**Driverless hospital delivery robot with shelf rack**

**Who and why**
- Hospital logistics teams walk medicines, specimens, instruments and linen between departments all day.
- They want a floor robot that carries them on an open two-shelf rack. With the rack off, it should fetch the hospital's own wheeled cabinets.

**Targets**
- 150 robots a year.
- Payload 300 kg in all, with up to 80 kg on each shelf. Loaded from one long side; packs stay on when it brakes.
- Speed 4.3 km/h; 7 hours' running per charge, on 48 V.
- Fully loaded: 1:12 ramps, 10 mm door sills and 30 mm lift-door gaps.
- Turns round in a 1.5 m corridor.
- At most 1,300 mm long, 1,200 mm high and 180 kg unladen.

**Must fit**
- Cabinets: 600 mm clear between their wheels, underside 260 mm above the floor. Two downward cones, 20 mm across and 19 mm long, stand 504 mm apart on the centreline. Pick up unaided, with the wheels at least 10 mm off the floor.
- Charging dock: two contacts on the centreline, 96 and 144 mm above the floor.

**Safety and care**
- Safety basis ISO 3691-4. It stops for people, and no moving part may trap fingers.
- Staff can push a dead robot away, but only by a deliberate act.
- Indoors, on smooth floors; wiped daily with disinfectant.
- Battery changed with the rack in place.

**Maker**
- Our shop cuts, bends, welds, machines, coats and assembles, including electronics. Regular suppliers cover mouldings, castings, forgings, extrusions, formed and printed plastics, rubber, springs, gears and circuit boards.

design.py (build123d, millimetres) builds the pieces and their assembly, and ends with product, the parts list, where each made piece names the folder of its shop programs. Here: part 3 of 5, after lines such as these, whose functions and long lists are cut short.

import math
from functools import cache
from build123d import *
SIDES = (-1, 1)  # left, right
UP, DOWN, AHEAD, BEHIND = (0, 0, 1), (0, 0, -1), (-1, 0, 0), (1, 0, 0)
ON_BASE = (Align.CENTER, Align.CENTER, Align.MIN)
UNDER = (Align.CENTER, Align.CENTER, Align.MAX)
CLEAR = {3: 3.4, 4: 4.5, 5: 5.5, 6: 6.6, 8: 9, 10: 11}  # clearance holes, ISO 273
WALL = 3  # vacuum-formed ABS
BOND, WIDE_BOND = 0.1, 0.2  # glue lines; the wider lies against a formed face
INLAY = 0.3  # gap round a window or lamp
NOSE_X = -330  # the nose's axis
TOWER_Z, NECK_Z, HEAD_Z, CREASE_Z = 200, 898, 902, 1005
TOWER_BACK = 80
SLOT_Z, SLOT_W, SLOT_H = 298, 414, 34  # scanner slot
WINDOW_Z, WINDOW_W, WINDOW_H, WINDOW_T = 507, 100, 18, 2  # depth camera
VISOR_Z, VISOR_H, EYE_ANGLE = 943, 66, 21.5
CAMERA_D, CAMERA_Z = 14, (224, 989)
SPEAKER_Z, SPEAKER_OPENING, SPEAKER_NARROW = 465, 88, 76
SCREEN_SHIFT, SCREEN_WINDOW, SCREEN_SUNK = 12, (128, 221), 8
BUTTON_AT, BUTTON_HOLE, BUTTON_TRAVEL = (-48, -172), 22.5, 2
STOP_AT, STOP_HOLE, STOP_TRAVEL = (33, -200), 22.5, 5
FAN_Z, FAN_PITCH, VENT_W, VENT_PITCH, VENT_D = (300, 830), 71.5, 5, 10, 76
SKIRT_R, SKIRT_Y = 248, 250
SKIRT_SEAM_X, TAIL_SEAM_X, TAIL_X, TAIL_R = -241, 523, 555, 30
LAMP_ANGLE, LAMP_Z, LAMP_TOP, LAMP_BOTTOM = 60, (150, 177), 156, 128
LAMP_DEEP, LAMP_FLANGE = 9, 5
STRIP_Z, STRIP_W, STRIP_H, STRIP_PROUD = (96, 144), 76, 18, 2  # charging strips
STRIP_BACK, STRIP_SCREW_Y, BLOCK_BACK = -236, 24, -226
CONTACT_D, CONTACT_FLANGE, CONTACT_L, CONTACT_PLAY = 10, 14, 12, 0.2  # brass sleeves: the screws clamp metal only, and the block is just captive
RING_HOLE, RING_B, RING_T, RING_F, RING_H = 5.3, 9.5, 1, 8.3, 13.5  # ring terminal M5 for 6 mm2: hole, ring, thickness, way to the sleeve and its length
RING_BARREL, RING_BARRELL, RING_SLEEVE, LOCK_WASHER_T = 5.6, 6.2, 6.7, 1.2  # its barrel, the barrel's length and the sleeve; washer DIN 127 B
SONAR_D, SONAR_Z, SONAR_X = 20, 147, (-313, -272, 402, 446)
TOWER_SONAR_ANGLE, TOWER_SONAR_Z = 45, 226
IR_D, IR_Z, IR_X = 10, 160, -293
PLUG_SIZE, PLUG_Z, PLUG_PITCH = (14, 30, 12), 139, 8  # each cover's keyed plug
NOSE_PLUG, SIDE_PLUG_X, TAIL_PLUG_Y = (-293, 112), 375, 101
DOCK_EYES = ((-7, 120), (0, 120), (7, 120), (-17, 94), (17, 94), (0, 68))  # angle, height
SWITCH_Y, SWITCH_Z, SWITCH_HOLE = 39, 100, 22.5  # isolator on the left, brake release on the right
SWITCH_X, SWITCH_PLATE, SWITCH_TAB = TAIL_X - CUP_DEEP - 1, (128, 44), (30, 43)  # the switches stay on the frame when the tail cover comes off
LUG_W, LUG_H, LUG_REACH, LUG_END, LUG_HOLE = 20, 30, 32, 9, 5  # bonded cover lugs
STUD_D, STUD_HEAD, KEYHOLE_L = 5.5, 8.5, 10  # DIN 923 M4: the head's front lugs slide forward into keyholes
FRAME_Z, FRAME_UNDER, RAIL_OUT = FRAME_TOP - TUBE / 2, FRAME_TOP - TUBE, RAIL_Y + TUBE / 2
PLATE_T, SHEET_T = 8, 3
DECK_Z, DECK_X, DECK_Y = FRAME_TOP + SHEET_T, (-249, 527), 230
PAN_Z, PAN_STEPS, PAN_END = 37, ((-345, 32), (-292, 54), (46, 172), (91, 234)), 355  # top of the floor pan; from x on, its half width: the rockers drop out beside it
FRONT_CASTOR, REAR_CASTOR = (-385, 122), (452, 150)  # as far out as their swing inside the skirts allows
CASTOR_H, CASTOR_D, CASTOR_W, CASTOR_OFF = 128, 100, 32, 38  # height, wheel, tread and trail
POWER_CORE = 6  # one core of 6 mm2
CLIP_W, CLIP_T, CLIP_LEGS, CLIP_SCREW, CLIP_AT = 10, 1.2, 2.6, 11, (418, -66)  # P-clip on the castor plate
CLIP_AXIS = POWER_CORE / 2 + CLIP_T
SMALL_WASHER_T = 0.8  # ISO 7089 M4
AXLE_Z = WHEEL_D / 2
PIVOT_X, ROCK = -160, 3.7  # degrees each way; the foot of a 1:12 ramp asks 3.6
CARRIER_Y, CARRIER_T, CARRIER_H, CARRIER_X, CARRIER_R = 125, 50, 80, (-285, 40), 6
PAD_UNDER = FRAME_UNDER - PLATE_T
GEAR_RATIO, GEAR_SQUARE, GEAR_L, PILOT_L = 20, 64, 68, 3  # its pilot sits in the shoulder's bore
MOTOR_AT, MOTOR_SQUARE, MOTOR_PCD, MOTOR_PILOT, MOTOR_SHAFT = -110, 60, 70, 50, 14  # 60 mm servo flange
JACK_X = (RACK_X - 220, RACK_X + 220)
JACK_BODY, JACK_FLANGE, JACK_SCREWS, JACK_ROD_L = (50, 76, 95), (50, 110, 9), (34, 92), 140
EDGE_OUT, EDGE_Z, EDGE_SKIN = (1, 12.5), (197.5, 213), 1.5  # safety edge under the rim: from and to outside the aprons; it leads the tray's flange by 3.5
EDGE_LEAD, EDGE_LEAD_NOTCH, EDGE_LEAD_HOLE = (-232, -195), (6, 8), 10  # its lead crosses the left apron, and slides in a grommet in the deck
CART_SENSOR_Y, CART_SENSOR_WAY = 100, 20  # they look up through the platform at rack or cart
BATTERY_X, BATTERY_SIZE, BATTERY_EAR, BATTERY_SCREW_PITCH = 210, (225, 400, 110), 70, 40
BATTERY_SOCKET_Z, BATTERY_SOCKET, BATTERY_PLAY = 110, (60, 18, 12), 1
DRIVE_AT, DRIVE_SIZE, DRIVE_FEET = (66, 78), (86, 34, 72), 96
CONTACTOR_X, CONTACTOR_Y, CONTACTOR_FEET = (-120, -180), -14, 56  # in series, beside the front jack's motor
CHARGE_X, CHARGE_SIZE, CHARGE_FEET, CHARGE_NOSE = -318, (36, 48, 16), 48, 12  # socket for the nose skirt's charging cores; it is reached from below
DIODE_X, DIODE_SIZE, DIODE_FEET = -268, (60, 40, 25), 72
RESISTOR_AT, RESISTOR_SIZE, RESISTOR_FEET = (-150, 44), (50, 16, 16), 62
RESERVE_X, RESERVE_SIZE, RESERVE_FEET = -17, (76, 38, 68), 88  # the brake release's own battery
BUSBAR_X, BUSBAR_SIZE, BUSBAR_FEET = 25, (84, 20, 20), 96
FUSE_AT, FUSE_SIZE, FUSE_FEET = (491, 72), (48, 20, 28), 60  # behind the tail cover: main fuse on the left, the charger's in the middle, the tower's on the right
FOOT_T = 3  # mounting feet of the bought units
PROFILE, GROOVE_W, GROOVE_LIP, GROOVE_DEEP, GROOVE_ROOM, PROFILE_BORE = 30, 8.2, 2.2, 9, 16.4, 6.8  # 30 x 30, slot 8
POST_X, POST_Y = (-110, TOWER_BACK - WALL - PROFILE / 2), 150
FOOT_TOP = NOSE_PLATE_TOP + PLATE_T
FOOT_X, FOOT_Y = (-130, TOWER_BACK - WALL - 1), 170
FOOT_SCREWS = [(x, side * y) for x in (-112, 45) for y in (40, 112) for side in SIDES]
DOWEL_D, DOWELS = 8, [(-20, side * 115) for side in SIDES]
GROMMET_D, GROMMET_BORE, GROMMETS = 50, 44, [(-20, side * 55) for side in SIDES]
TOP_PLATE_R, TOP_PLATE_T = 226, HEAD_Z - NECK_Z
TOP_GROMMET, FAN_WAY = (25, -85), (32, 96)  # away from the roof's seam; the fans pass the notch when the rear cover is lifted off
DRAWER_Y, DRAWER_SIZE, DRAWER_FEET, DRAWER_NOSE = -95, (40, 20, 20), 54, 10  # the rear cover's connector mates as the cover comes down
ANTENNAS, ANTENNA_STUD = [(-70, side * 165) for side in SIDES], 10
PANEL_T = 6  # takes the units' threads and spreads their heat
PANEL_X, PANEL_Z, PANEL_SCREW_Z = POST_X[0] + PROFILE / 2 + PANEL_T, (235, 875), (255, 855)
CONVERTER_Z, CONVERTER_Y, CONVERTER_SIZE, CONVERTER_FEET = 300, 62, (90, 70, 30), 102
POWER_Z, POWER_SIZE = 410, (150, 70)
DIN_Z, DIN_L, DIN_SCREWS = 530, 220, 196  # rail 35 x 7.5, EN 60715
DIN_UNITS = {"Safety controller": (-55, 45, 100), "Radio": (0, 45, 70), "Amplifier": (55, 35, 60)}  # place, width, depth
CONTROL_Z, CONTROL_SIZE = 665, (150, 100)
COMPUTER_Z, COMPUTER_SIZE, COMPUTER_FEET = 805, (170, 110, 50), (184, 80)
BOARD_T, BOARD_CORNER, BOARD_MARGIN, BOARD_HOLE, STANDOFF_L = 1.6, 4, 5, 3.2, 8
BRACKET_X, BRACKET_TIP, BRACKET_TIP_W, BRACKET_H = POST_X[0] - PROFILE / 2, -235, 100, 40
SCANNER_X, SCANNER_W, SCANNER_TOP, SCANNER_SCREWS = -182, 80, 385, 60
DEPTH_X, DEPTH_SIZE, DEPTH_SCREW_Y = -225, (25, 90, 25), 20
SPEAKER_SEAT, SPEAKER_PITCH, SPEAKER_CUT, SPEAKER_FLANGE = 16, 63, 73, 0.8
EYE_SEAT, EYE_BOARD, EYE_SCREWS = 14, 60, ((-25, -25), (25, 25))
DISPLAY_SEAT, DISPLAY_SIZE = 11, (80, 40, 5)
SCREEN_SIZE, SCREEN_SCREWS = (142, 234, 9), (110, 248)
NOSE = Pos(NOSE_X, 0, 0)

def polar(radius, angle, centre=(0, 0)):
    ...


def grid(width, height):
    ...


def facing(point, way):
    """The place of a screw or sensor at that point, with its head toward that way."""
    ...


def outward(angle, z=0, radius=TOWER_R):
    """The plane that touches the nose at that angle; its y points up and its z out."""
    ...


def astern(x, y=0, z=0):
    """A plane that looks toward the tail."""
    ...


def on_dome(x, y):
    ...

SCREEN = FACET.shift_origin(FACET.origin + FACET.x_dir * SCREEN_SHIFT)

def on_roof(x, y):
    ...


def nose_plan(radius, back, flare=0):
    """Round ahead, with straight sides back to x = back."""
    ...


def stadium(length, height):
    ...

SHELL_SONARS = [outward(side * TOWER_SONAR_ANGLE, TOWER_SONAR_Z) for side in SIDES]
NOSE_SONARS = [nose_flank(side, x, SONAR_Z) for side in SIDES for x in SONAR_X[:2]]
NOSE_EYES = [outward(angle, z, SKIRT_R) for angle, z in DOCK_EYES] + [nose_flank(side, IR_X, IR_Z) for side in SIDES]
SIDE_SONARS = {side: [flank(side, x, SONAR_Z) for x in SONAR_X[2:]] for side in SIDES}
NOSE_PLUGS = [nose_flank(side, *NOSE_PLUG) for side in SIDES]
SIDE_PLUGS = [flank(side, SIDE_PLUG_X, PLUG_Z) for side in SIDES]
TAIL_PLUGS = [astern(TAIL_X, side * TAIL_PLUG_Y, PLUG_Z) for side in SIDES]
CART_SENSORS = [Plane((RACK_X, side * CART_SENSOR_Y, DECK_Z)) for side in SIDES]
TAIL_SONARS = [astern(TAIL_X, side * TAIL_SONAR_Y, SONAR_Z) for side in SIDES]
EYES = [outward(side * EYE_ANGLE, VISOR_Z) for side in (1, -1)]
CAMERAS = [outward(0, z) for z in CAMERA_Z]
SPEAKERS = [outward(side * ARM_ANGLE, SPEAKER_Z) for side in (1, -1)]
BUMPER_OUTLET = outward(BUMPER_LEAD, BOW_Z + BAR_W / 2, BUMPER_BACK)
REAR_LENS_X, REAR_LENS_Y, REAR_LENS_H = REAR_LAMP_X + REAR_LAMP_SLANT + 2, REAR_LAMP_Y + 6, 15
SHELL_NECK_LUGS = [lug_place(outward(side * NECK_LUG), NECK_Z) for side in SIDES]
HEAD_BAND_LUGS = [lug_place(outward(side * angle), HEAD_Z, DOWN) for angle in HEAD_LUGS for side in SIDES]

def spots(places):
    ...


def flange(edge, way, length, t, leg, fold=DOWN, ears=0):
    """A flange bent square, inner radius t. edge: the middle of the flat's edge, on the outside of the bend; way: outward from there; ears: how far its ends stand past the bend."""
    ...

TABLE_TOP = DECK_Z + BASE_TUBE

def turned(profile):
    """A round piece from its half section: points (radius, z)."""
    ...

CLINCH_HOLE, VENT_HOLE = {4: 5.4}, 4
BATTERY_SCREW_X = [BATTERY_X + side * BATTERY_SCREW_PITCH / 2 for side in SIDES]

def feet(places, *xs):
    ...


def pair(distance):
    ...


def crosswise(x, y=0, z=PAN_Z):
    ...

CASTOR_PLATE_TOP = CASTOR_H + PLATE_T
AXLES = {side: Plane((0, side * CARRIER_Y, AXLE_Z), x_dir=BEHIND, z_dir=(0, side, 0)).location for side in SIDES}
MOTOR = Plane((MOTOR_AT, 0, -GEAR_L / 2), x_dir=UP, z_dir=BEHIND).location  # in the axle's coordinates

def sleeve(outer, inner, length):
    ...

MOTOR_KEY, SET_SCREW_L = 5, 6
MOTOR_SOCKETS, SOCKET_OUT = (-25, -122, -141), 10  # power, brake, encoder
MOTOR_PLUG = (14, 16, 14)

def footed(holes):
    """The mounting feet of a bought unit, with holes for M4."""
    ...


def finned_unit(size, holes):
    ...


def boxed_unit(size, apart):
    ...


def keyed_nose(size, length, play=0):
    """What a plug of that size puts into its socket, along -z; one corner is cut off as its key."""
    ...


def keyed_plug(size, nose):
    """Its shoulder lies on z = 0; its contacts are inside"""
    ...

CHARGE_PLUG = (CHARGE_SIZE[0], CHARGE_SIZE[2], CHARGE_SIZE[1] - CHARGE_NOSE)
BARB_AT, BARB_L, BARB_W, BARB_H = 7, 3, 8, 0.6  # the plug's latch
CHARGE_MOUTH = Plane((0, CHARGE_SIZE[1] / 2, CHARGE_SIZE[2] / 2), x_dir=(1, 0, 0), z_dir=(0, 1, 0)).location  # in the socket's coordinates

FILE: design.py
def make_charge_socket():
    with BuildPart() as socket:
        add(boxed_unit(CHARGE_SIZE, CHARGE_FEET))
        add(keyed_nose(CHARGE_PLUG, CHARGE_NOSE, BOND).moved(CHARGE_MOUTH), mode=Mode.SUBTRACT)
        with Locations(CHARGE_MOUTH * Pos(0, 0, BOND - BARB_AT)):
            Box(BARB_W + 1, CHARGE_SIZE[2], BARB_L + 0.5, align=(Align.CENTER, Align.MAX, Align.MAX), mode=Mode.SUBTRACT)  # the barb's window
    return socket.part


def make_charge_plug():
    face = 3 - CHARGE_PLUG[1] / 2
    with BuildPart() as plug:
        add(keyed_plug(CHARGE_PLUG, CHARGE_NOSE))
        with BuildSketch(Plane.YZ):
            Polygon((face, -BARB_AT), (face - BARB_H, -BARB_AT), (face, -BARB_AT - BARB_L), align=None)
        extrude(amount=BARB_W / 2, both=True)
    return plug.part


def make_battery():
    """Its face lies toward -y from y = 0, with the ear that is screwed to the rail, the socket and the handle."""
    length, deep, height = BATTERY_SIZE
    with BuildPart() as battery:
        with BuildSketch():
            RectangleRounded(length, deep, 6, align=(Align.CENTER, Align.MIN))
        extrude(amount=height)
        with BuildSketch(Plane.XZ):
            Rectangle(length - 12, height, align=(Align.CENTER, Align.MIN))
            RectangleRounded(BATTERY_EAR, FRAME_Z - PAN_Z + 11, 5, align=(Align.CENTER, Align.MIN))
            with Locations(*((x - BATTERY_X, FRAME_Z - PAN_Z) for x in BATTERY_SCREW_X)):
                Circle(CLEAR[6] / 2, mode=Mode.SUBTRACT)
        extrude(amount=SHEET_T)
        with Locations(Plane.XZ.offset(SHEET_T) * Pos(0, BATTERY_SOCKET_Z - PAN_Z)):
            Box(*BATTERY_SOCKET, align=ON_BASE)  # keyed: power, and the protection board's CAN
        with BuildLine(Plane.XY.offset(height / 3)):
            FilletPolyline((-60, -SHEET_T), (-60, -43), (60, -43), (60, -SHEET_T), radius=14)
        with BuildSketch(Plane.XZ.offset(SHEET_T)):
            with Locations((-60, height / 3)):
                Circle(5)
        sweep()
    return battery.part


def make_servo_drive():
    return finned_unit(DRIVE_SIZE, pair(DRIVE_FEET))


CONTACTOR_D, CONTACTOR_H, TERMINAL = 42, 58, 11


def make_contactor():
    with BuildPart() as contactor:
        add(footed(pair(CONTACTOR_FEET)))
        Cylinder(CONTACTOR_D / 2, CONTACTOR_H - 8, align=ON_BASE)
        with GridLocations(0, 2 * TERMINAL, 1, 2):
            Cylinder(4, CONTACTOR_H, align=ON_BASE)  # terminals
    return contactor.part



POSTS, POST_L, POST_THREAD = [(x, side * POST_Y) for x in POST_X for side in SIDES], NECK_Z - FOOT_TOP, 22
SUNK_HEAD = 18  # countersink for ISO 10642 M8


def profile_outline():
    half, lip, floor = PROFILE / 2, PROFILE / 2 - GROOVE_LIP, PROFILE / 2 - GROOVE_DEEP
    groove = [(half, half - 1.5), (half, GROOVE_W / 2), (lip, GROOVE_W / 2), (lip, GROOVE_ROOM / 2), (floor + 4.5, GROOVE_ROOM / 2), (floor, GROOVE_ROOM / 2 - 4.5)]
    face = [(x, -y) for x, y in groove] + groove[::-1]
    return [(c * x - s * y, s * x + c * y) for c, s in ((1, 0), (0, 1), (-1, 0), (0, -1)) for x, y in face]


def make_tower_post():
    with BuildPart() as post:
        with BuildSketch():
            Polygon(*profile_outline(), align=None)
            Circle(PROFILE_BORE / 2, mode=Mode.SUBTRACT)
        extrude(amount=POST_L)
        with Locations((0, 0, 0), (0, 0, POST_L)):
            Hole(4, POST_THREAD)  # M8
    return post.part


def make_slot_nut():
    """Its shoulders lie on z = 0, the groove runs along y."""
    with BuildPart() as nut:
        with BuildSketch(Plane.XZ):
            Polygon((-6.5, 0), (-6.5, -2.5), (-4.5, -4.5), (4.5, -4.5), (6.5, -2.5), (6.5, 0), (3.95, 0), (3.95, 1.5), (-3.95, 1.5), (-3.95, 0), align=None)
        extrude(amount=10, both=True)
        Hole(2.5)
        with Locations((0, 7, GROOVE_LIP - GROOVE_DEEP + 2.5)):
            Sphere(2.5)  # sprung against the groove's floor, so that the nut stays where it is put
    return nut.part


def make_foot_plate():
    with BuildPart() as plate:
        with BuildSketch():
            with Locations((sum(FOOT_X) / 2, 0)):
                RectangleRounded(FOOT_X[1] - FOOT_X[0], 2 * FOOT_Y, 6)
        extrude(amount=PLATE_T)
        with Locations(*FOOT_SCREWS):
            Hole(CLEAR[8] / 2)
        with Locations(*DOWELS):
            Hole(DOWEL_D / 2 + 0.1)
        with Locations(*GROMMETS):
            Hole(GROMMET_D / 2)
        with Locations(*(facing((x, y, 0), DOWN) for x, y in POSTS)):
            CounterSinkHole(CLEAR[8] / 2, SUNK_HEAD / 2, counter_sink_angle=90)
    return plate.part


DRAWER = crosswise(TOWER_BACK - WALL - WIDE_BOND - DRAWER_SIZE[1] / 2, DRAWER_Y, HEAD_Z)
DRAWER_SCREWS = feet([DRAWER], -DRAWER_FEET / 2, DRAWER_FEET / 2)


def make_drawer_socket():
    """Its insert floats by 1.5 and finds the plug"""
    with BuildPart() as socket:
        add(boxed_unit((DRAWER_SIZE[0], DRAWER_SIZE[1] - 2, DRAWER_SIZE[2]), DRAWER_FEET))
        add(keyed_nose(DRAWER_SIZE, DRAWER_NOSE, INLAY).moved(Pos(0, 0, DRAWER_SIZE[2])), mode=Mode.SUBTRACT)
    return socket.part


def make_top_plate():
    with BuildPart() as plate:
        extrude(nose_plan(TOP_PLATE_R, FOOT_X[1]), amount=TOP_PLATE_T)
        with Locations(*POSTS):
            Hole(CLEAR[8] / 2)
        with Locations(*spots(SHELL_NECK_LUGS + HEAD_BAND_LUGS[2:] + DRAWER_SCREWS)):
            Hole(CLEAR[4] / 2)
        with BuildSketch():
            for x, y in spots(HEAD_BAND_LUGS[:2]):
                SlotCenterPoint((x + KEYHOLE_L / 2, y), (x, y), STUD_D + 0.4)
                with Locations((x + KEYHOLE_L, y)):
                    Circle(STUD_HEAD / 2 + 1)
            with Locations((FOOT_X[1], 0)):
                RectangleRounded(2 * FAN_WAY[0], FAN_WAY[1], 5)
        extrude(amount=TOP_PLATE_T, mode=Mode.SUBTRACT)
        with Locations(*ANTENNAS):
            Hole(CLEAR[6] / 2)
        with Locations(TOP_GROMMET):
            Hole(GROMMET_D / 2)
    return plate.part


def make_cable_bush():
    outer, inner = GROMMET_D / 2 + 0.6, GROMMET_BORE / 2  # squeezed into its hole
    return turned([(inner, -2 * PLATE_T), (outer, -2 * PLATE_T), (outer, 0), (outer + 3, 0), (outer + 3, 2), (inner + 1, 2), (inner, 1)])


PANEL = NOSE * astern(PANEL_X).location
PANEL_SCREWS = [(side * POST_Y, z) for z in PANEL_SCREW_Z for side in SIDES]
CONVERTERS = [Pos(side * CONVERTER_Y, CONVERTER_Z) for side in SIDES]
PANEL_GEAR_SCREWS = feet(CONVERTERS, -CONVERTER_FEET / 2, CONVERTER_FEET / 2) + [Pos(x, COMPUTER_Z + y, FOOT_T) for x, y in grid(*COMPUTER_FEET)]
RAIL_SCREWS = [Pos(x, DIN_Z, 1) for x, _ in pair(DIN_SCREWS)]


def board_holes(size):
    return grid(size[0] - 2 * BOARD_MARGIN, size[1] - 2 * BOARD_MARGIN)


STANDOFFS = [(x, z + y) for z, size in ((POWER_Z, POWER_SIZE), (CONTROL_Z, CONTROL_SIZE)) for x, y in board_holes(size)]


def make_gear_panel():
    with BuildPart() as panel:
        with BuildSketch():
            with Locations((0, sum(PANEL_Z) / 2)):
                RectangleRounded(2 * POST_Y + PROFILE, PANEL_Z[1] - PANEL_Z[0], 5)
        extrude(amount=-PANEL_T)
        with Locations(*PANEL_SCREWS):
            Hole(CLEAR[5] / 2)
        with Locations(*spots(PANEL_GEAR_SCREWS + RAIL_SCREWS)):
            Hole(2)  # M4
        with Locations(*STANDOFFS):
            Hole(1.5)  # M3
    return panel.part


SCANNER_HOLES = [(SCANNER_X + x, y) for x, y in grid(SCANNER_SCREWS, SCANNER_SCREWS)]
DEPTH_HOLES = [(DEPTH_X, side * DEPTH_SCREW_Y) for side in SIDES]
BRACKET_SCREW_Z = 25


def make_sensor_bracket():
    """The scanner hangs under one, the depth camera under the other; the grooves let their height be set."""
    root, width = BRACKET_X - 2 * SHEET_T, 2 * POST_Y + PROFILE
    with BuildPart() as bracket:
        with BuildSketch() as shelf:
            Polygon((root, -width / 2), (root, width / 2), (root - 15, width / 2), (BRACKET_TIP, BRACKET_TIP_W / 2),
                    (BRACKET_TIP, -BRACKET_TIP_W / 2), (root - 15, -width / 2), align=None)
            fillet(shelf.vertices().filter_by_position(Axis.X, BRACKET_TIP, root - 1), 6)
        extrude(amount=SHEET_T)
        add(flange((root, 0, 0), BEHIND, width, SHEET_T, BRACKET_H, UP))
        with Locations(*SCANNER_HOLES, *DEPTH_HOLES):
            Hole(CLEAR[4] / 2, 2 * SHEET_T)
        with Locations(*(astern(BRACKET_X, side * POST_Y, BRACKET_SCREW_Z) for side in SIDES)):
            Hole(CLEAR[5] / 2, 2 * SHEET_T)
    return bracket.part


def circuit_board(size, holes):
    with BuildPart() as board:
        with BuildSketch():
            RectangleRounded(*size, BOARD_CORNER)
            with Locations(*holes):
                Circle(BOARD_HOLE / 2, mode=Mode.SUBTRACT)
        extrude(amount=BOARD_T)
    return board.part


def make_power_board():
    return circuit_board(POWER_SIZE, board_holes(POWER_SIZE))


def make_control_board():
    return circuit_board(CONTROL_SIZE, board_holes(CONTROL_SIZE))


def make_eye_board():
    return circuit_board((EYE_BOARD, EYE_BOARD), EYE_SCREWS)


def make_converter():
    return finned_unit(CONVERTER_SIZE, pair(CONVERTER_FEET))


def make_computer():
    return finned_unit(COMPUTER_SIZE, grid(*COMPUTER_FEET))


def make_mounting_rail():
    with BuildPart() as rail:
        with BuildSketch(Plane.YZ):
            half = [(13.5, 0), (13.5, 6.5), (17.5, 6.5), (17.5, 7.5), (12.5, 7.5), (12.5, 1)]
            Polygon(*half, *((-y, z) for y, z in half[::-1]), align=None)
        extrude(amount=DIN_L / 2, both=True)
        with Locations(*pair(DIN_SCREWS)):
            Hole(CLEAR[4] / 2)
    return rail.part


DIN_TALL = 90


def rail_unit(name):
    _, width, depth = DIN_UNITS[name]
    with BuildPart() as unit:
        with Locations((0, 0, 3)):
            Box(width, DIN_TALL, depth, align=ON_BASE)
        Box(width, 30, 7.5, align=ON_BASE, mode=Mode.SUBTRACT)
        with Locations((0, 0, 6.5)):
            Box(width, 35, 1, align=ON_BASE, mode=Mode.SUBTRACT)  # its clip grips the rail's lips
    return unit.part


def make_antenna():
    return turned([(0, -ANTENNA_STUD), (3, -ANTENNA_STUD), (3, 0), (12, 0), (12, 10), (5, 16), (4, 85), (0, 85)])


SCANNER_BODY = SCANNER_TOP - SLOT_Z - SLOT_H / 2 - 7


def make_scanner():
    with BuildPart() as scanner:
        with BuildSketch():
            RectangleRounded(SCANNER_W, SCANNER_W, 8)
        extrude(amount=-SCANNER_BODY)
        Cylinder(SCANNER_W / 2 - 2, SCANNER_TOP - SLOT_Z + SLOT_H / 2 - 1, align=UNDER)  # optical head
        with GridLocations(SCANNER_SCREWS, SCANNER_SCREWS, 2, 2):
            Hole(2, 9)
    return scanner.part


def make_depth_camera():
    with BuildPart() as camera:
        extrude(astern(0, 0, -DEPTH_SIZE[2] / 2) * stadium(*DEPTH_SIZE[1:]), amount=DEPTH_SIZE[0] / 2, both=True)
        with GridLocations(0, 2 * DEPTH_SCREW_Y, 1, 2):
            Hole(2, 9)
    return camera.part


CAMERA_L, SONAR_L, IR_L = 16, 22, 18


def make_camera():
    with BuildPart() as camera:
        Cylinder((CAMERA_D - BOND) / 2, CAMERA_L, align=UNDER)
        with Locations((0, 0, -WALL - 0.3)):
            Box(22, 22, CAMERA_L - WALL - 0.3, align=UNDER)
    return camera.part


def make_ultrasonic_sensor():
    r, collar = (SONAR_D - BOND) / 2, -WALL - 0.3
    return turned([(0, 0), (r - 0.6, 0), (r, -0.6), (r, collar), (r + 2, collar), (r + 2, collar - 2), (r - 1, collar - 2), (r - 1, -SONAR_L), (0, -SONAR_L)])


def make_infrared_sensor():
    r, collar = (IR_D - BOND) / 2, -WALL - 0.1
    return turned([(0, -0.5), (r, -0.5), (r, collar), (r + 1.5, collar), (r + 1.5, -IR_L), (0, -IR_L)])


def make_face_display():
    with BuildPart() as display:
        Box(*DISPLAY_SIZE, align=UNDER)
    return display.part


def make_touchscreen():
    with BuildPart() as screen:
        Box(*SCREEN_SIZE, align=ON_BASE)
        Box(SCREEN_SCREWS[0] + 12, SCREEN_SCREWS[1] + 10, 1, align=UNDER)  # back plate with its ears
        with GridLocations(*SCREEN_SCREWS, 2, 2):
            Hole(1.6)
    return screen.part


SPEAKER_DEEP = 34


def make_speaker():
    rim = SPEAKER_CUT / 2 - 1
    with BuildPart() as speaker:
        with BuildSketch():
            RectangleRounded(78, 78, 10)
            Circle(rim - 1, mode=Mode.SUBTRACT)
            with GridLocations(SPEAKER_PITCH, SPEAKER_PITCH, 2, 2):
                Circle(2, mode=Mode.SUBTRACT)
        extrude(amount=-SPEAKER_FLANGE)
        add(turned([(0, -12), (9, -16), (rim - 2, 0), (rim, 0), (26, -20), (25, -20), (25, -SPEAKER_DEEP), (0, -SPEAKER_DEEP)]))  # cone, basket and magnet
    return speaker.part


FAN_SIZE, FAN_T, FAN_FLANGE = 80, 25, 4


def make_fan_frame():
    with BuildPart() as frame:
        with BuildSketch():
            RectangleRounded(FAN_SIZE, FAN_SIZE, 4)
            Circle(VENT_D / 2, mode=Mode.SUBTRACT)
            with GridLocations(FAN_PITCH, FAN_PITCH, 2, 2):
                Circle(2.15, mode=Mode.SUBTRACT)
        extrude(amount=-FAN_T)
        with BuildSketch(Plane.XY.offset(-FAN_FLANGE)):
            Rectangle(FAN_SIZE, FAN_SIZE)
            Circle(VENT_D / 2 + 1.5, mode=Mode.SUBTRACT)
        extrude(amount=2 * FAN_FLANGE - FAN_T, mode=Mode.SUBTRACT)  # open corners between its flanges
        with BuildSketch():
            Circle(17)
            with PolarLocations(0, 2, angular_range=180):
                Rectangle(VENT_D + 1, 3)
        extrude(amount=-3)
        Cylinder(1.5, FAN_T - 4, align=UNDER)
    return frame.part


def make_fan_rotor():
    with BuildPart() as rotor:
        with Locations((0, 0, -FAN_T / 2 - 1)):
            Cylinder(17, 20.8)
            with PolarLocations(26, 7):
                Box(21, 1.2, 18, rotation=(40, 0, 0))
        Hole(1.55, FAN_T - 3.9)
    return rotor.part


PANEL_THREAD, SEAT_SAG = 22, 0.08  # M22 x 1.5; the covers' crown under a collar
STOP_DEEP, BUTTON_DEEP, ISOLATOR_DEEP, ISOLATOR_W, RELEASE_DEEP = 45, 32, 36, 44, 42


def make_stop_body():
    r = PANEL_THREAD / 2
    return turned([(0, -2), (9.05, -2), (9.05, 5), (17, 5), (20, 3), (20, 0), (r, 0), (r, -14), (r - 1.5, -14), (r - 1.5, -STOP_DEEP), (0, -STOP_DEEP)])


def make_stop_head():
    return turned([(0, STOP_TRAVEL - 2), (9, STOP_TRAVEL - 2), (9, 5 + STOP_TRAVEL), (16, 5 + STOP_TRAVEL), (16, 17), (20, 18), (20, 22), (17, 24), (0, 25)])


def make_button_bezel():
    r = PANEL_THREAD / 2
    return turned([(0, -3), (10, -3), (10, 2.5), (13, 2.5), (15, 0), (r, 0), (r, -14), (r - 2, -14), (r - 2, -BUTTON_DEEP), (0, -BUTTON_DEEP)])


def make_button_cap():
    return turned([(0, BUTTON_TRAVEL - 3), (9.95, BUTTON_TRAVEL - 3), (9.95, 4), (9, 5), (0, 5)])


def make_isolator():
    with BuildPart() as isolator:
        Box(ISOLATOR_W, ISOLATOR_W, ISOLATOR_DEEP, align=UNDER)
        Cylinder(PANEL_THREAD / 2, 12, align=ON_BASE)
        Box(6, 20, 26, align=ON_BASE)  # key
    return isolator.part


def make_release_switch():
    with BuildPart() as switch:
        Box(30, 40, RELEASE_DEEP, align=UNDER)
        Cylinder(PANEL_THREAD / 2, 12, align=ON_BASE)
        Cylinder(8, 16, align=ON_BASE)  # lock
        with Locations((0, 0, 16)):
            Box(2, 8, 14, align=UNDER, mode=Mode.SUBTRACT)  # keyway
    return switch.part


def make_panel_nut():
    with BuildPart() as nut:
        with BuildSketch():
            RegularPolygon(12.5, 6, major_radius=False)
            Circle(PANEL_THREAD / 2, mode=Mode.SUBTRACT)
        extrude(amount=-4)
    return nut.part


# ---------------------------------------------------------------- standard fasteners


def screw(d, length, head, key, socket_deep):
    with BuildPart() as fastener:
        top = head[-1][1]
        add(turned([(0, -length), (0.42 * d, -length), (d / 2, 0.08 * d - length), *head, (0, top)]))
        with BuildSketch(Plane.XY.offset(top)):
            RegularPolygon(key / 2, 6, major_radius=False)
        extrude(amount=-socket_deep, mode=Mode.SUBTRACT)
    return fastener.part


@cache
def make_cap_screw(d, length):
    """ISO 4762"""
    head, key = {3: (5.5, 2.5), 4: (7, 3), 5: (8.5, 4), 6: (10, 5), 8: (13, 6), 10: (16, 8)}[d]
    return screw(d, length, [(d / 2, 0), (head / 2, 0), (head / 2, 0.9 * d), (head / 2 - 0.1 * d, d)], key, 0.55 * d)


@cache
def make_button_screw(d, length):
    """ISO 7380"""
    head, key = {4: (7.6, 2.5), 5: (9.5, 3), 6: (10.5, 4), 8: (14, 5)}[d]
    return screw(d, length, [(d / 2, 0), (head / 2, 0), (head / 2, 0.08 * d), (0.42 * head, 0.33 * d), (0.65 * key, 0.55 * d)], key, 0.33 * d)


@cache
def make_countersunk_screw(d, length):
    """ISO 10642"""
    return screw(d, length, [(d / 2, -0.62 * d), (1.12 * d, 0)], 5, 0.45 * d)


@cache
def make_tapping_screw(d, length):
    """ISO 7049"""
    return turned([(0, -length), (0.1 * d, -length), (d / 2, 0.8 * d - length), (d / 2, 0), (0.95 * d, 0), (0.95 * d, 0.48 * d), (0.62 * d, 0.83 * d), (0, 0.83 * d)])


def make_set_screw():
    """ISO 4026 M5"""
    return screw(5, SET_SCREW_L, [(2.5, 0)], 2.5, 3)


def make_standoff():
    with BuildPart() as standoff:
        with BuildSketch():
            RegularPolygon(2.75, 6, major_radius=False)
        extrude(amount=STANDOFF_L)
        Cylinder(1.5, 6, align=UNDER)
        with Locations((0, 0, STANDOFF_L)):
            Hole(1.5, 6)
    return standoff.part


@cache
def make_clinch_nut(d):
    shank, (body, height) = CLINCH_HOLE[d] / 2, {4: (3.95, 2)}[d]
    return turned([(d / 2, -0.9), (shank, -0.9), (shank, 0), (body, 0), (body, height), (d / 2, height)])


@cache
def make_nut(d, flats, height):
    """ISO 4032, and ISO 10511 with its nylon collar"""
    with BuildPart() as nut:
        with BuildSketch():
            RegularPolygon(flats / 2, 6, major_radius=False)
        extrude(amount=height[0])
        Cylinder(0.47 * flats, height[-1], align=ON_BASE)
        Hole(d / 2)
    return nut.part


@cache
def make_washer():
    """ISO 7089 M4"""
    return sleeve(9, 4.3, SMALL_WASHER_T)


def make_head_stud():
    """DIN 923 M4; the end of its shoulder lies on z = 0."""
    shoulder = TOP_PLATE_T + 0.2
    with BuildPart() as stud:
        add(turned([(0, -6), (1.6, -6), (2, -5.6), (2, 0), (STUD_D / 2, 0), (STUD_D / 2, shoulder), (STUD_HEAD / 2, shoulder), (STUD_HEAD / 2, shoulder + 1.9),
                    (STUD_HEAD / 2 - 0.5, shoulder + 2.4), (0, shoulder + 2.4)]))
        with Locations((0, 0, shoulder + 2.4)):
            Box(STUD_HEAD, 1.2, 1.2, align=UNDER, mode=Mode.SUBTRACT)
    return stud.part


def make_ring_terminal():
    """The core leaves it along +x."""
    with BuildPart() as terminal:
        with BuildSketch():
            Circle(RING_B / 2)
            with Locations((RING_F / 2 - 0.1, 0)):
                Rectangle(RING_F - 0.2, 0.85 * RING_BARREL)  # the neck, which runs into the barrel
            Circle(RING_HOLE / 2, mode=Mode.SUBTRACT)
        extrude(amount=RING_T)
        with BuildSketch(Plane.YZ.offset(RING_F - 0.8)):
            with Locations((0, RING_BARREL / 2)):
                Circle(RING_BARREL / 2)
                Circle(RING_BARREL / 2 - RING_T, mode=Mode.SUBTRACT)
        extrude(amount=RING_BARRELL)
    return terminal.part


def make_ring_sleeve():
    with BuildPart() as sleeve:
        with BuildSketch(Plane.YZ.offset(RING_F)):
            with Locations((0, RING_BARREL / 2)):
                Circle(RING_SLEEVE / 2)
                Circle(RING_BARREL / 2 + 0.03, mode=Mode.SUBTRACT)
        extrude(amount=RING_H)
        fillet(sleeve.edges().filter_by(GeomType.CIRCLE).group_by(Axis.X)[-1].sort_by(SortBy.RADIUS)[-1], 0.2)
    return sleeve.part


def make_cable_clip():
    r, bend, upper = (POWER_CORE + CLIP_T) / 2, 1 + CLIP_T / 2, CLIP_LEGS - CLIP_T / 2
    fall = math.degrees(math.asin((CLIP_AXIS - upper - bend) / (r + bend)))
    root, end = polar(r + bend, fall)[0], CLIP_SCREW + CLIP_W / 2
    with BuildPart() as clip:
        with BuildLine(Plane.XZ) as path:
            Line((end, CLIP_T / 2), (0, CLIP_T / 2))
            CenterArc((0, CLIP_AXIS), r, -90, -270 - fall)
            CenterArc((root, upper + bend), bend, 180 - fall, 90 + fall)
            Line((root, upper), (end, upper))
        with BuildSketch(astern(end, 0, CLIP_T / 2)):
            Rectangle(CLIP_W, CLIP_T)
        sweep(path=path.line)
        with Locations((CLIP_SCREW, 0)):
            Hole(2.2, 2 * CLIP_LEGS)
    return clip.part


@cache
def make_lug_insert():
    return turned([(2, 0), (LUG_HOLE / 2, 0), (LUG_HOLE / 2, -8), (2, -8)])


def make_dowel():
    return turned([(0, 0), (DOWEL_D / 2 - 0.8, 0), (DOWEL_D / 2, 0.8), (DOWEL_D / 2, 15.2), (DOWEL_D / 2 - 0.8, 16), (0, 16)])



# Plugs on the maker's boards: across, up
POWER_PLUGS = {"48 V in": (45, -22), "24 V converter": (-45, -22), "12 V converter": (0, -22)}
CONTROL_PLUGS = {"left bus": (-55, -40), "drives": (-28, -40), "battery": (-6, -40), "24 V in": (33, -40), "right bus": (55, -40),
                 "safety": (-55, 40), "fans": (-33, 40), "eyes": (-11, 40), "computer": (11, 40), "scanner": (55, 40)}
GEAR_X = NOSE_X + PANEL_X
BOARD_X = GEAR_X + STANDOFF_L + BOARD_T
CHIMNEY_X = NOSE_X + POST_X[0]  # free room between the front posts
TRUNK_X = NOSE_X + GROMMETS[0][0]
HEAD_X, HEAD_Y = NOSE_X + TOP_GROMMET[0], TOP_GROMMET[1]
OVER_ARMS, UNDER_FRAME, OVER_BATTERY = 178, 152, 172  # heights at which cables run through the base
INNER_LANE, TAIL_LANE, RELEASE_LANE, OUTER_LANES = 48, {-1: -53, 1: 48}, 99, (105, 111, 117, 123)  # across: beside the front and the rear jack, and over the motors
LOOP_X, LOOP_Z, LOOP_W = 337, 60, 20  # service loops hang behind the battery: each lets its cover come 150 out before it is unplugged
TERMINAL_Z, DRIVE_TOP, CLIP_Z = PAN_Z + CONTACTOR_H, PAN_Z + DRIVE_SIZE[2], CASTOR_PLATE_TOP + CLIP_AXIS
PLUG_Y, PLUG_OUT_Z = CARRIER_Y - GEAR_L / 2, AXLE_Z + MOTOR_SQUARE / 2 + SOCKET_OUT + MOTOR_PLUG[2] / 2
PLUG_DEEP = WALL + BOND + PLUG_SIZE[2]
BESIDE_BATTERY = -RAIL_OUT - SHEET_T - BATTERY_SOCKET[2] / 2  # its plug is right-angled, and keeps the cores 60 inside the skirt
RELAY_Y, DIN_TOP, DIN_UNDER = DIN_UNITS["Safety controller"][0], DIN_Z + DIN_TALL / 2, DIN_Z - DIN_TALL / 2
PLUS, MINUS, BUS, SAFETY, CAN = "red rubber", "black rubber", "grey rubber", "yellow rubber", "purple rubber"
COMPUTER_TOP, COMPUTER_BACK = COMPUTER_Z + COMPUTER_SIZE[1] / 2, GEAR_X + COMPUTER_SIZE[2]


def cable(d, *corners, finish="black rubber", rides=("frame", 0)):
    """A cable through those corners, each rounded to a little over three diameters. rides: the body that carries its first points, and how many."""
    corners = [Vector(c) for c in corners]
    ways = [(b - a).normalized() for a, b in zip(corners, corners[1:])]
    through = [(corners[0], ways[0])]
    for corner, before, after in zip(corners[1:], ways, ways[1:]):
        cut = 3.15 * d * math.tan(math.radians(before.get_angle(after)) / 2)
        through += [(corner - before * cut, before), (corner + after * cut, after)]
    through.append((corners[-1], ways[-1]))
    return {"d": d, "finish": finish, "through": [[rides[0] if k < rides[1] else "frame", [round(v, 1) for v in at], [round(v, 3) for v in way]] for k, (at, way) in enumerate(through)]}


def plug(name, run_x):
    """The first two corners of a cable that leaves that plug and turns at run_x."""
    z, (y, up) = (POWER_Z, POWER_PLUGS[name]) if name in POWER_PLUGS else (CONTROL_Z, CONTROL_PLUGS[name])
    return (BOARD_X, y, z + up), (run_x, y, z + up)


def back_of(plane, depth, out=12, base=NOSE):
    """The first two corners of a cable that leaves the back of a unit on that plane."""
    return tuple(plane.origin + base.position - plane.z_dir * (depth + more) for more in (0, out))


def socket(plane, k, out=19, base=Pos()):
    """The same for a cover's plug: k is 1 for the harness, 0 for the way on and -1 for the cover's own lead."""
    return back_of(plane.shift_origin(plane.origin + plane.y_dir * k * PLUG_PITCH), PLUG_DEEP, out, base)


def daisy_chain(*backs):
    return [cable(3, *a, *b[::-1], finish=BUS) for a, b in zip(backs, backs[1:])]


def spur(sensor, lamp):
    """Two cores from the nearest sensor's socket to an LED strip."""
    return [cable(1.6, *(corner + Vector(0, 0, up) for corner in (*sensor, *lamp[::-1])), finish=finish) for up, finish in ((2, PLUS), (-2, MINUS))]


def outer_lane(s, k):
    """Down through a bush in the foot plate, over the castor arm, and rearward under the cross members."""
    x, y, lane = TRUNK_X - 12 + 8 * k, s * (GROMMETS[1][1] + 10), s * OUTER_LANES[k]
    return (x, y, 300), (x, y, OVER_ARMS + 3 * k), (-290, lane, OVER_ARMS), (-245, lane, UNDER_FRAME)


def release_lane(s):
    x, y = TRUNK_X + 10, s * (GROMMETS[1][1] - 8)
    return (x, y, 330), (x, y, OVER_ARMS - 8), (-290, s * RELEASE_LANE, OVER_ARMS - 8), (-245, s * RELEASE_LANE, UNDER_FRAME)


def service_loop(s, y, z_in, z_out):
    """Down at y, and up again further inside."""
    return (LOOP_X, s * y, z_in), (LOOP_X, s * y, LOOP_Z), (LOOP_X, s * (y - LOOP_W), LOOP_Z), (LOOP_X, s * (y - LOOP_W), z_out)

def drive_wiring(s):
    """Each motor's leads are tied along it and its gearbox, and arch from there to their drive: the rocker's swing bends them but doesn't stretch them."""
    rocker, (power, brake, encoder) = ("left", "right")[s > 0] + " rocker", (MOTOR_AT + at for at in MOTOR_SOCKETS)
    arch = lambda y: ((-70, s * y, PLUG_OUT_Z), (DRIVE_AT[0], s * y, 178), (DRIVE_AT[0], s * y, DRIVE_TOP))
    inward = lambda x, y: ((x, s * (PLUG_Y - MOTOR_PLUG[1] / 2), PLUG_OUT_Z), (x, s * y, PLUG_OUT_Z))
    face, lane = DRIVE_AT[0] - DRIVE_SIZE[1] / 2, s * OUTER_LANES[2]
    return [
        cable(6, (power + MOTOR_PLUG[0] / 2, s * PLUG_Y, PLUG_OUT_Z), *arch(PLUG_Y), rides=(rocker, 3), finish="orange rubber"),
        cable(4, *inward(brake, 70), *arch(70), rides=(rocker, 5)),
        cable(4, *inward(encoder, 63), *arch(63), rides=(rocker, 5), finish="green rubber"),
        cable(POWER_CORE, *terminal(1, 1, 118), (CONTACTOR_X[1], s * INNER_LANE, 118), (5, s * INNER_LANE, 118), (25, s * INNER_LANE, 98), (face, s * INNER_LANE, 98), finish=PLUS),
        cable(POWER_CORE, *busbar(s * 39, 80), (face, s * 39, 80), finish=MINUS),
        cable(4, (TRUNK_X - 20 + 6 * s, RELAY_Y, DIN_UNDER), (TRUNK_X - 20 + 6 * s, RELAY_Y, 460), *outer_lane(s, 2), (DRIVE_AT[0], lane, UNDER_FRAME), (DRIVE_AT[0], lane, DRIVE_TOP), finish=SAFETY),
        cable(3, *reserve(s * 8, 146), (DRIVE_AT[0] - 10, s * 56, 146), (DRIVE_AT[0] - 10, s * 56, DRIVE_TOP), finish=MINUS),
    ]


def bus_wiring(s):
    """One side's sensor bus goes from socket to socket; each cover has its plug, and the lamps hang on spurs."""
    k = SIDES.index(s)
    bus, lane = plug(("left", "right")[k] + " bus", -385), s * OUTER_LANES[3]
    dock = lambda angle, z: back_of(outward(-s * angle, z, SKIRT_R), IR_L, 32)
    side = lambda plane, depth: back_of(plane, depth, 34 - depth, Pos())
    sonars, cart = [back_of(plane, SONAR_L) for plane in NOSE_SONARS[2 * k:2 * k + 2]], back_of(CART_SENSORS[k], IR_L, 12, Pos())
    under_lamp = [outward(-s * angle, 138, 214).origin + NOSE.position for angle in (80, 62)] + [outward(-s * 44, 138, 200).origin + NOSE.position]
    last, tail = side(SIDE_SONARS[s][0], SONAR_L), side(TAIL_SONARS[k], SONAR_L)
    return [
        cable(3, *bus, (-385, s * 95, 590), (-385, s * 95, 380), (TRUNK_X, s * 72, 300), (TRUNK_X, s * 72, 186), (-318, s * 190, 186), (NOSE_PLUG[0], s * 205, 140), *socket(NOSE_PLUGS[k], 1, 28, NOSE)[::-1], finish=BUS),
        *daisy_chain(socket(NOSE_PLUGS[k], -1, 19, NOSE), sonars[1], back_of(NOSE_EYES[6 + k], IR_L, 16), sonars[0]),
        cable(3, *sonars[0], *under_lamp, *dock(17, 94)[::-1], finish=BUS), *daisy_chain(dock(17, 94), dock(7, 120), dock(*DOCK_EYES[1 if s < 0 else 5])),
        *spur(sonars[0], back_of(outward(-s * 73, sum(LAMP_Z) / 2, SKIRT_R), LAMP_DEEP + 2)),
        cable(3, *bus, (-385, s * 88, 590), (-385, s * 88, 380), *outer_lane(s, 3), (70, lane, UNDER_FRAME), (110, s * CART_SENSOR_Y, cart[1].Z), *cart[::-1], finish=BUS),
        cable(3, *cart, *service_loop(s, OUTER_LANES[3], cart[1].Z, PLUG_Z + PLUG_PITCH), (SIDE_PLUG_X, lane, PLUG_Z + PLUG_PITCH), socket(SIDE_PLUGS[k], 1)[0], finish=BUS),
        *daisy_chain(socket(SIDE_PLUGS[k], -1), last, side(SIDE_SONARS[s][1], SONAR_L)),
        cable(3, socket(SIDE_PLUGS[k], 0)[0], (SIDE_PLUG_X, s * 120, PLUG_Z), *service_loop(s, 94, PLUG_Z, PLUG_Z + PLUG_PITCH), (395, s * TAIL_PLUG_Y, PLUG_Z + PLUG_PITCH), socket(TAIL_PLUGS[k], 1)[0], finish=BUS),
        *daisy_chain(socket(TAIL_PLUGS[k], -1), tail), *spur(tail, side(astern(TAIL_X, s * (REAR_LENS_Y + 10), sum(LAMP_Z) / 2), LAMP_DEEP + 2)),
        cable(2.5, *back_of(SHELL_SONARS[1 - k], SONAR_L), (-470, s * 90, TOWER_SONAR_Z), (-378, s * 102, TOWER_SONAR_Z), (-378, s * 102, 590), (-378, *bus[0][1:]), bus[0], finish=BUS),
    ]


def tower_wiring(s):
    """What is wired alike on the tower's left (s = -1) and right."""
    k = SIDES.index(s)
    antenna = (NOSE_X + ANTENNAS[k][0], ANTENNAS[k][1])
    return [
        cable(2.5, *back_of(SPEAKERS[k], SPEAKER_SEAT + SPEAKER_DEEP, 7), (-370, s * 150, SPEAKER_Z), (-400, 55 + s * 8, SPEAKER_Z), (-400, 55 + s * 8, DIN_UNDER)),
        cable(2.5, *back_of(EYES[k], EYE_SEAT + BOARD_T, 25), *from_head(-14, 4 * s, 730), *plug("eyes", HEAD_X - 14)[::-1]),
        cable(2.5, (*antenna, HEAD_Z - ANTENNA_STUD), (*antenna, 600), (-380, s * 10, 600), (-380, s * 10, DIN_TOP)),
        cable(4, *plug(("24 V converter", "12 V converter")[k], -375), (-375, s * CONVERTER_Y, 355), (-407, s * CONVERTER_Y, 355), (-407, s * CONVERTER_Y, CONVERTER_Z + CONVERTER_SIZE[1] / 2), finish=PLUS),
    ]


def to_computer(y):
    """Up between the front posts, over the panel and into the computer's top."""
    return (CHIMNEY_X, y, 887), (-398, y, 887), (-398, y, COMPUTER_TOP)


def from_head(x, y, z):
    """Down through the top plate's bush, that far off its middle, to that height."""
    return (HEAD_X + x, HEAD_Y + y, 930), (HEAD_X + x, HEAD_Y + y, z)


def terminal(k, end, z):
    """Up from a contactor's terminal to that height; end: -1 toward the battery, 1 toward the drives."""
    return [(CONTACTOR_X[k] - end * TERMINAL, CONTACTOR_Y, height) for height in (TERMINAL_Z, z)]


def busbar(y, z):
    return (BUSBAR_X, y, PAN_Z + BUSBAR_SIZE[2]), (BUSBAR_X, y, z)


def reserve(y, z):
    return (RESERVE_X, y, PAN_Z + RESERVE_SIZE[2]), (RESERVE_X, y, z)


def from_battery(end):
    """Out of one end of the battery's plug."""
    return BATTERY_X + end * BATTERY_SOCKET[0] / 2, BESIDE_BATTERY, BATTERY_SOCKET_Z


def from_tail(s, deep, up=0):
    """From the back of a switch in the tail, past the rear jack."""
    return [(x, TAIL_LANE[s], SWITCH_Z + up) for x in (SWITCH_X - SHEET_T - deep, LOOP_X - 2)]


def over_battery(s):
    """From beside the front jack up onto the battery."""
    return (-10, s * INNER_LANE, 128), (60, s * INNER_LANE, OVER_BATTERY)


def power_wiring():
    fuse_front, fuse_back = (FUSE_AT[0] + side * FUSE_SIZE[1] / 2 for side in SIDES)
    isolator = lambda y, z: ((520, y, SWITCH_Z + ISOLATOR_W / 2), (520, y, z))  # the battery's stud is the outer one
    diode = lambda dx, y, z: ((DIODE_X + dx, y, PAN_Z + DIODE_SIZE[2]), (DIODE_X + dx, y, z))
    resistor = lambda end, z: ((RESISTOR_AT[0] - end * 15, RESISTOR_AT[1], PAN_Z + RESISTOR_SIZE[2]), (RESISTOR_AT[0] - end * 15, RESISTOR_AT[1], z))
    past_motor = lambda end, *heights: [(CONTACTOR_X[1] - end * TERMINAL - 6, 14, z) for z in heights]  # from under the front jack's motor, up ahead of it
    strip = lambda k: [(NOSE_X + STRIP_BACK + CONTACT_L + RING_BARREL / 2 + back, SIDES[k] * (RING_F + RING_H - STRIP_SCREW_Y + more), STRIP_Z[k]) for more, back in ((0, 0), (19, 0), (19, 60))]
    charge_plug = lambda y: [(CHARGE_X - CHARGE_SIZE[1] / 2 - CHARGE_PLUG[2] - more, y, PAN_Z + CHARGE_SIZE[2] / 2) for more in (30, 0)]
    charge_socket = lambda y, z: ((CHARGE_X, y, PAN_Z + CHARGE_SIZE[2]), (CHARGE_X, y, z))
    feed = terminal(0, -1, 110)[::-1]
    return [
        cable(POWER_CORE, from_battery(1), *((x, y, BATTERY_SOCKET_Z) for x, y in ((328, BESIDE_BATTERY), (328, -139), (380, -135))), (380, CLIP_AT[1], CLIP_Z), (fuse_front, CLIP_AT[1], CLIP_Z), finish=PLUS),
        cable(POWER_CORE, (fuse_back, -56, 148), *isolator(-56, 148)[::-1], finish=PLUS),
        cable(POWER_CORE, *from_tail(-1, ISOLATOR_DEEP), (LOOP_X - 2, TAIL_LANE[-1], OVER_BATTERY), *over_battery(-1)[::-1], (feed[0][0], -INNER_LANE, 128), *feed, finish=PLUS),
        cable(POWER_CORE, *terminal(0, 1, 115), *terminal(1, -1, 115)[::-1], finish=PLUS),
        *(cable(2.5, *resistor(end, 68), *past_motor(end, 68, 105), *terminal(1, end, 105)[::-1], finish=PLUS) for end in SIDES),
        cable(POWER_CORE, from_battery(-1), (150, BESIDE_BATTERY, BATTERY_SOCKET_Z), (118, BESIDE_BATTERY, 138), (89, BESIDE_BATTERY, 138), (89, 13, 138), *busbar(13, 138)[::-1], finish=MINUS),
        # Charging: strips, plug, socket, diode, fuse, and the isolator's battery stud
        cable(POWER_CORE, *strip(0), *charge_plug(10), finish=PLUS),
        cable(POWER_CORE, *strip(1), *charge_plug(-10), finish=MINUS),
        cable(POWER_CORE, *charge_socket(10, 88), *diode(-10, 10, 88)[::-1], finish=PLUS),
        cable(POWER_CORE, *diode(10, 17, 128), (-200, 17, 128), (-175, INNER_LANE, 128), *over_battery(1), (300, 62, OVER_BATTERY), (345, 62, 146), (412, 62, 146), (445, 0, 146), (fuse_front, 0, 146), finish=PLUS),
        cable(POWER_CORE, (fuse_back, -12, 158), (520, -12, 158), *isolator(-56, 158)[::-1], finish=PLUS),
        cable(POWER_CORE, *charge_socket(-10, 88), (-218, -14, 88), (-190, -INNER_LANE, 88), (BUSBAR_X, -INNER_LANE, 88), *busbar(-10, 88)[::-1], finish=MINUS),
        # The tower's branch
        cable(4, *isolator(-24, 140), (520, 56, 140), (fuse_back, 56, 140), finish=PLUS),
        cable(3, *plug("48 V in", TRUNK_X - 4), *outer_lane(1, 1), (345, OUTER_LANES[1], UNDER_FRAME), (400, 80, UNDER_FRAME), (fuse_front, 80, UNDER_FRAME), finish=PLUS),
        cable(3, *plug("48 V in", TRUNK_X - 12), *outer_lane(1, 0), (-35, OUTER_LANES[0], UNDER_FRAME), (-35, OUTER_LANES[0], 186), *busbar(26, 186)[::-1], finish=MINUS),
    ]


def base_wiring():
    coil, jack_z, edge_x = PAN_Z + 33, PAD_UNDER - 25, EDGE_LEAD[0]
    return [
        cable(3, (TRUNK_X, RELAY_Y, DIN_UNDER), (TRUNK_X, -42, 300), (TRUNK_X, -42, 135), (-310, 0, 125), (-235, 0, 100), (-235, 0, coil), (CONTACTOR_X[1] - CONTACTOR_D / 2, CONTACTOR_Y, coil), finish=SAFETY),
        cable(3, (CONTACTOR_X[1] + CONTACTOR_D / 2, CONTACTOR_Y, coil), (CONTACTOR_X[0] - CONTACTOR_D / 2, CONTACTOR_Y, coil), finish=SAFETY),
        cable(3, *back_of(BUMPER_OUTLET, 0, 40), (-500, -90, 184), (TRUNK_X - 12, -48, 184), (TRUNK_X - 12, -48, DIN_UNDER), finish=SAFETY),
        cable(4, *plug("drives", -305), (-305, -28, 450), *outer_lane(-1, 1), (DRIVE_AT[0], -OUTER_LANES[1], UNDER_FRAME), (DRIVE_AT[0], -OUTER_LANES[1], DRIVE_TOP), finish=CAN),
        cable(4, *((DRIVE_AT[0] + 10, y, z) for y, z in ((-40, DRIVE_TOP), (-40, 126), (40, 126), (40, DRIVE_TOP))), finish=CAN),
        cable(3, *plug("battery", -330), (-330, -6, 450), *outer_lane(-1, 0), (84, -OUTER_LANES[0], UNDER_FRAME - 5), (84, BESIDE_BATTERY, UNDER_FRAME - 5),
              (BATTERY_X, BESIDE_BATTERY, UNDER_FRAME - 5), (BATTERY_X, BESIDE_BATTERY, BATTERY_SOCKET_Z + BATTERY_SOCKET[1] / 2), finish=CAN),
        cable(5, (DRIVE_AT[0] - 10, -40, DRIVE_TOP), (DRIVE_AT[0] - 10, -40, 128), (0, -25, jack_z), (JACK_X[0] + JACK_BODY[0] / 2, -25, jack_z)),
        cable(5, (DRIVE_AT[0] - 10, 40, DRIVE_TOP), (DRIVE_AT[0] - 10, 40, 160), (120, 20, OVER_BATTERY), (330, 20, OVER_BATTERY), (330, 20, jack_z), (JACK_X[1] - JACK_BODY[0] / 2, 20, jack_z)),
        cable(2.5, (edge_x, -DECK_Y - 3.5, EDGE_Z[1]), (edge_x, -DECK_Y - 3.5, TABLE_TOP - 4), (*EDGE_LEAD, TABLE_TOP - 4), (*EDGE_LEAD, 100), (edge_x - LOOP_W, -184, 100), (edge_x - LOOP_W, -184, 165),
              (-312, -184, 165), (TRUNK_X + 16, -56, 165), (TRUNK_X + 16, -56, DIN_UNDER), rides=("table", 9), finish=SAFETY),  # its loop gives the lift's stroke
    ]


DRAWER_X, DRAWER_PLUG_Z = NOSE_X + DRAWER.position.X, HEAD_Z + 1.5 * DRAWER_SIZE[2]


def from_drawer(dy):
    """Out of the drawer socket's front."""
    return DRAWER_X - DRAWER_SIZE[1] / 2 + 1, DRAWER_Y + dy, HEAD_Z + 14


def drawer_lead(x, y, z):
    """From that socket down through the top plate's bush, that far off its middle, to that height."""
    start = from_drawer(HEAD_Y + y - DRAWER_Y)
    return start, (HEAD_X + x, *start[1:]), (HEAD_X + x, HEAD_Y + y, z)


def rear_cover_wiring():
    """Stop button and fans are wired to the cover's own plug, and lift off with it."""
    plug_end = lambda side, up=0, out=0: (DRAWER_X, DRAWER_Y + side * (DRAWER_SIZE[0] / 2 + out), DRAWER_PLUG_Z + up)
    fan_top, past_fan = (lambda k: (DRAWER_X, 0, FAN_Z[k] + FAN_SIZE / 2)), -FAN_SIZE / 2 - 4
    return [
        cable(4, *back_of(on_roof(*STOP_AT), STOP_DEEP, 25), plug_end(-1, 0, 30), plug_end(-1), finish=SAFETY),
        cable(2.5, fan_top(0), (DRAWER_X, 0, 380), (DRAWER_X, past_fan, 460), (DRAWER_X, past_fan, DRAWER_PLUG_Z - 4), plug_end(1, -4)),
        cable(2.5, fan_top(1), (DRAWER_X, 0, DRAWER_PLUG_Z + 4), plug_end(1, 4)),
        cable(3, *drawer_lead(6, -12, 700), (-325, RELAY_Y, 620), (-325, RELAY_Y, DIN_TOP), finish=SAFETY),
        cable(3, *drawer_lead(16, 4, CONTROL_Z + 40), *plug("fans", -330)[::-1]),
    ]


def release_wiring():
    """One chain: release battery, key switch, the stop button's third contact, the reset button's second, and both brakes."""
    reset, feed_x = back_of(on_dome(*BUTTON_AT), BUTTON_DEEP, 25), DRIVE_AT[0] - 10
    return [cable(3, *corners, finish=SAFETY) for corners in (
        (*reserve(34, OVER_BATTERY), (LOOP_X - 2, 34, OVER_BATTERY), *from_tail(1, RELEASE_DEEP, 8)[::-1]),
        (*from_tail(1, RELEASE_DEEP, -8), (329, RELEASE_LANE, SWITCH_Z - 8), (329, RELEASE_LANE, 160), (-22, RELEASE_LANE, 160), (-42, RELEASE_LANE, UNDER_FRAME), *release_lane(1)[::-1], *drawer_lead(14, -4, 500)[::-1]),
        (from_drawer(-16), (HEAD_X, *from_drawer(-16)[1:]), (-350, -135, HEAD_Z + 14), *reset[::-1]),
        (*reset, *from_head(-12, -14, 720), (HEAD_X, HEAD_Y - 14, 600), (HEAD_X, HEAD_Y - 14, 460), *release_lane(-1), (feed_x, -RELEASE_LANE, UNDER_FRAME), (feed_x, -RELEASE_LANE, DRIVE_TOP)),
        [(DRIVE_AT[0], y, z) for y, z in ((-52, DRIVE_TOP), (-52, UNDER_FRAME), (52, UNDER_FRAME), (52, DRIVE_TOP))])]


def wiring():
    scanner_back, computer_under = NOSE_X + SCANNER_X + SCANNER_W / 2, COMPUTER_TOP - COMPUTER_SIZE[1]
    to_back = lambda x, y, z: (*from_head(x, y, z - 20), (COMPUTER_BACK + 30, HEAD_Y + y + 15, z), (COMPUTER_BACK, HEAD_Y + y + 15, z))  # rising at the end, so that a drip falls off
    return [
        *power_wiring(), *base_wiring(), *rear_cover_wiring(), *release_wiring(),
        cable(4, (GEAR_X + CONVERTER_SIZE[2], -98, CONVERTER_Z), (-300, -98, CONVERTER_Z), (-320, 33, 450), *plug("24 V in", -320)[::-1], finish=PLUS),
        cable(4, (GEAR_X + CONVERTER_SIZE[2], 98, CONVERTER_Z), (-365, 115, CONVERTER_Z), (-365, 115, 720), (-400, 70, 720), (-400, 70, computer_under), finish=PLUS),
        cable(3, *plug("computer", -392), (-392, 11, computer_under)),
        cable(3, *plug("safety", -370), (-370, RELAY_Y, DIN_TOP), finish=SAFETY),
        cable(3, (-385, -20, computer_under), (-385, -20, 730), (-362, -20, 690), (-362, -20, DIN_TOP), finish="blue rubber"),
        cable(3, (-385, 45, computer_under), (-385, 45, 730), (-368, 45, 690), (-368, 45, DIN_TOP)),
        cable(5, (scanner_back, 20, 350), (CHIMNEY_X, 20, 350), *to_computer(20), finish="blue rubber"),
        cable(4, (scanner_back, -20, 350), (CHIMNEY_X, -20, 350), (CHIMNEY_X, -105, 700), (CHIMNEY_X, -105, 887), (-345, -105, 887), (-345, -105, 660), (-345, RELAY_Y, 620), (-345, RELAY_Y, DIN_TOP), finish=SAFETY),
        cable(3, (scanner_back, 5, 335), (CHIMNEY_X + 8, 5, 335), (CHIMNEY_X + 8, 105, 700), (CHIMNEY_X + 8, 105, 887), (-380, 105, 887), (-380, 105, 740), *plug("scanner", -380)[::-1], finish=PLUS),
        cable(4, (NOSE_X + DEPTH_X + DEPTH_SIZE[0] / 2, 35, WINDOW_Z), (CHIMNEY_X, 35, WINDOW_Z), *to_computer(35)),
        cable(3, back_of(CAMERAS[0], CAMERA_L)[0], (CHIMNEY_X, 0, CAMERA_Z[0]), *to_computer(0)),
        cable(3, *back_of(CAMERAS[1], CAMERA_L, 30), *to_back(-5, 14, 845)),
        cable(3, *back_of(outward(0, VISOR_Z), DISPLAY_SEAT + DISPLAY_SIZE[2], 30), *to_back(-5, 6, 830)),
        cable(5, *back_of(SCREEN, SCREEN_SUNK + SCREEN_SIZE[2] + 1, 30), *to_back(6, 10, 810)),
        cable(3, *back_of(on_dome(*BUTTON_AT), BUTTON_DEEP, 25), *from_head(-4, -12, 700), (-332, RELAY_Y, 620), (-332, RELAY_Y, DIN_TOP), finish=SAFETY),
        *(one for s in SIDES for one in drive_wiring(s) + bus_wiring(s) + tower_wiring(s)),
    ]


# ---------------------------------------------------------------- assembly

if __name__ == "__main__":
    lengthwise, across, upright, on_edge, trailing = Rot(0, 90, 0), Rot(0, 0, 90), Rot(0, -90, 0), Rot(90, 0, 0), Rot(0, 0, 180)
    castors = [Pos(x, side * y, CASTOR_H) for x, y in (FRONT_CASTOR, REAR_CASTOR) for side in SIDES]
    axles, motors = list(AXLES.values()), [place * MOTOR for place in AXLES.values()]
    housings = [place * Rot(0, 0, 90 * side) for place, side in zip(motors, SIDES)]  # the sockets look up
    lift = lambda z: Pos(0, 0, z)
    pivot = lambda side, y, way=1: Plane((PIVOT_X, side * y, AXLE_Z), x_dir=(-side * way, 0, 0), z_dir=(0, side * way, 0)).location
    pins = [pivot(side, RAIL_OUT + PLATE_T) for side in SIDES]
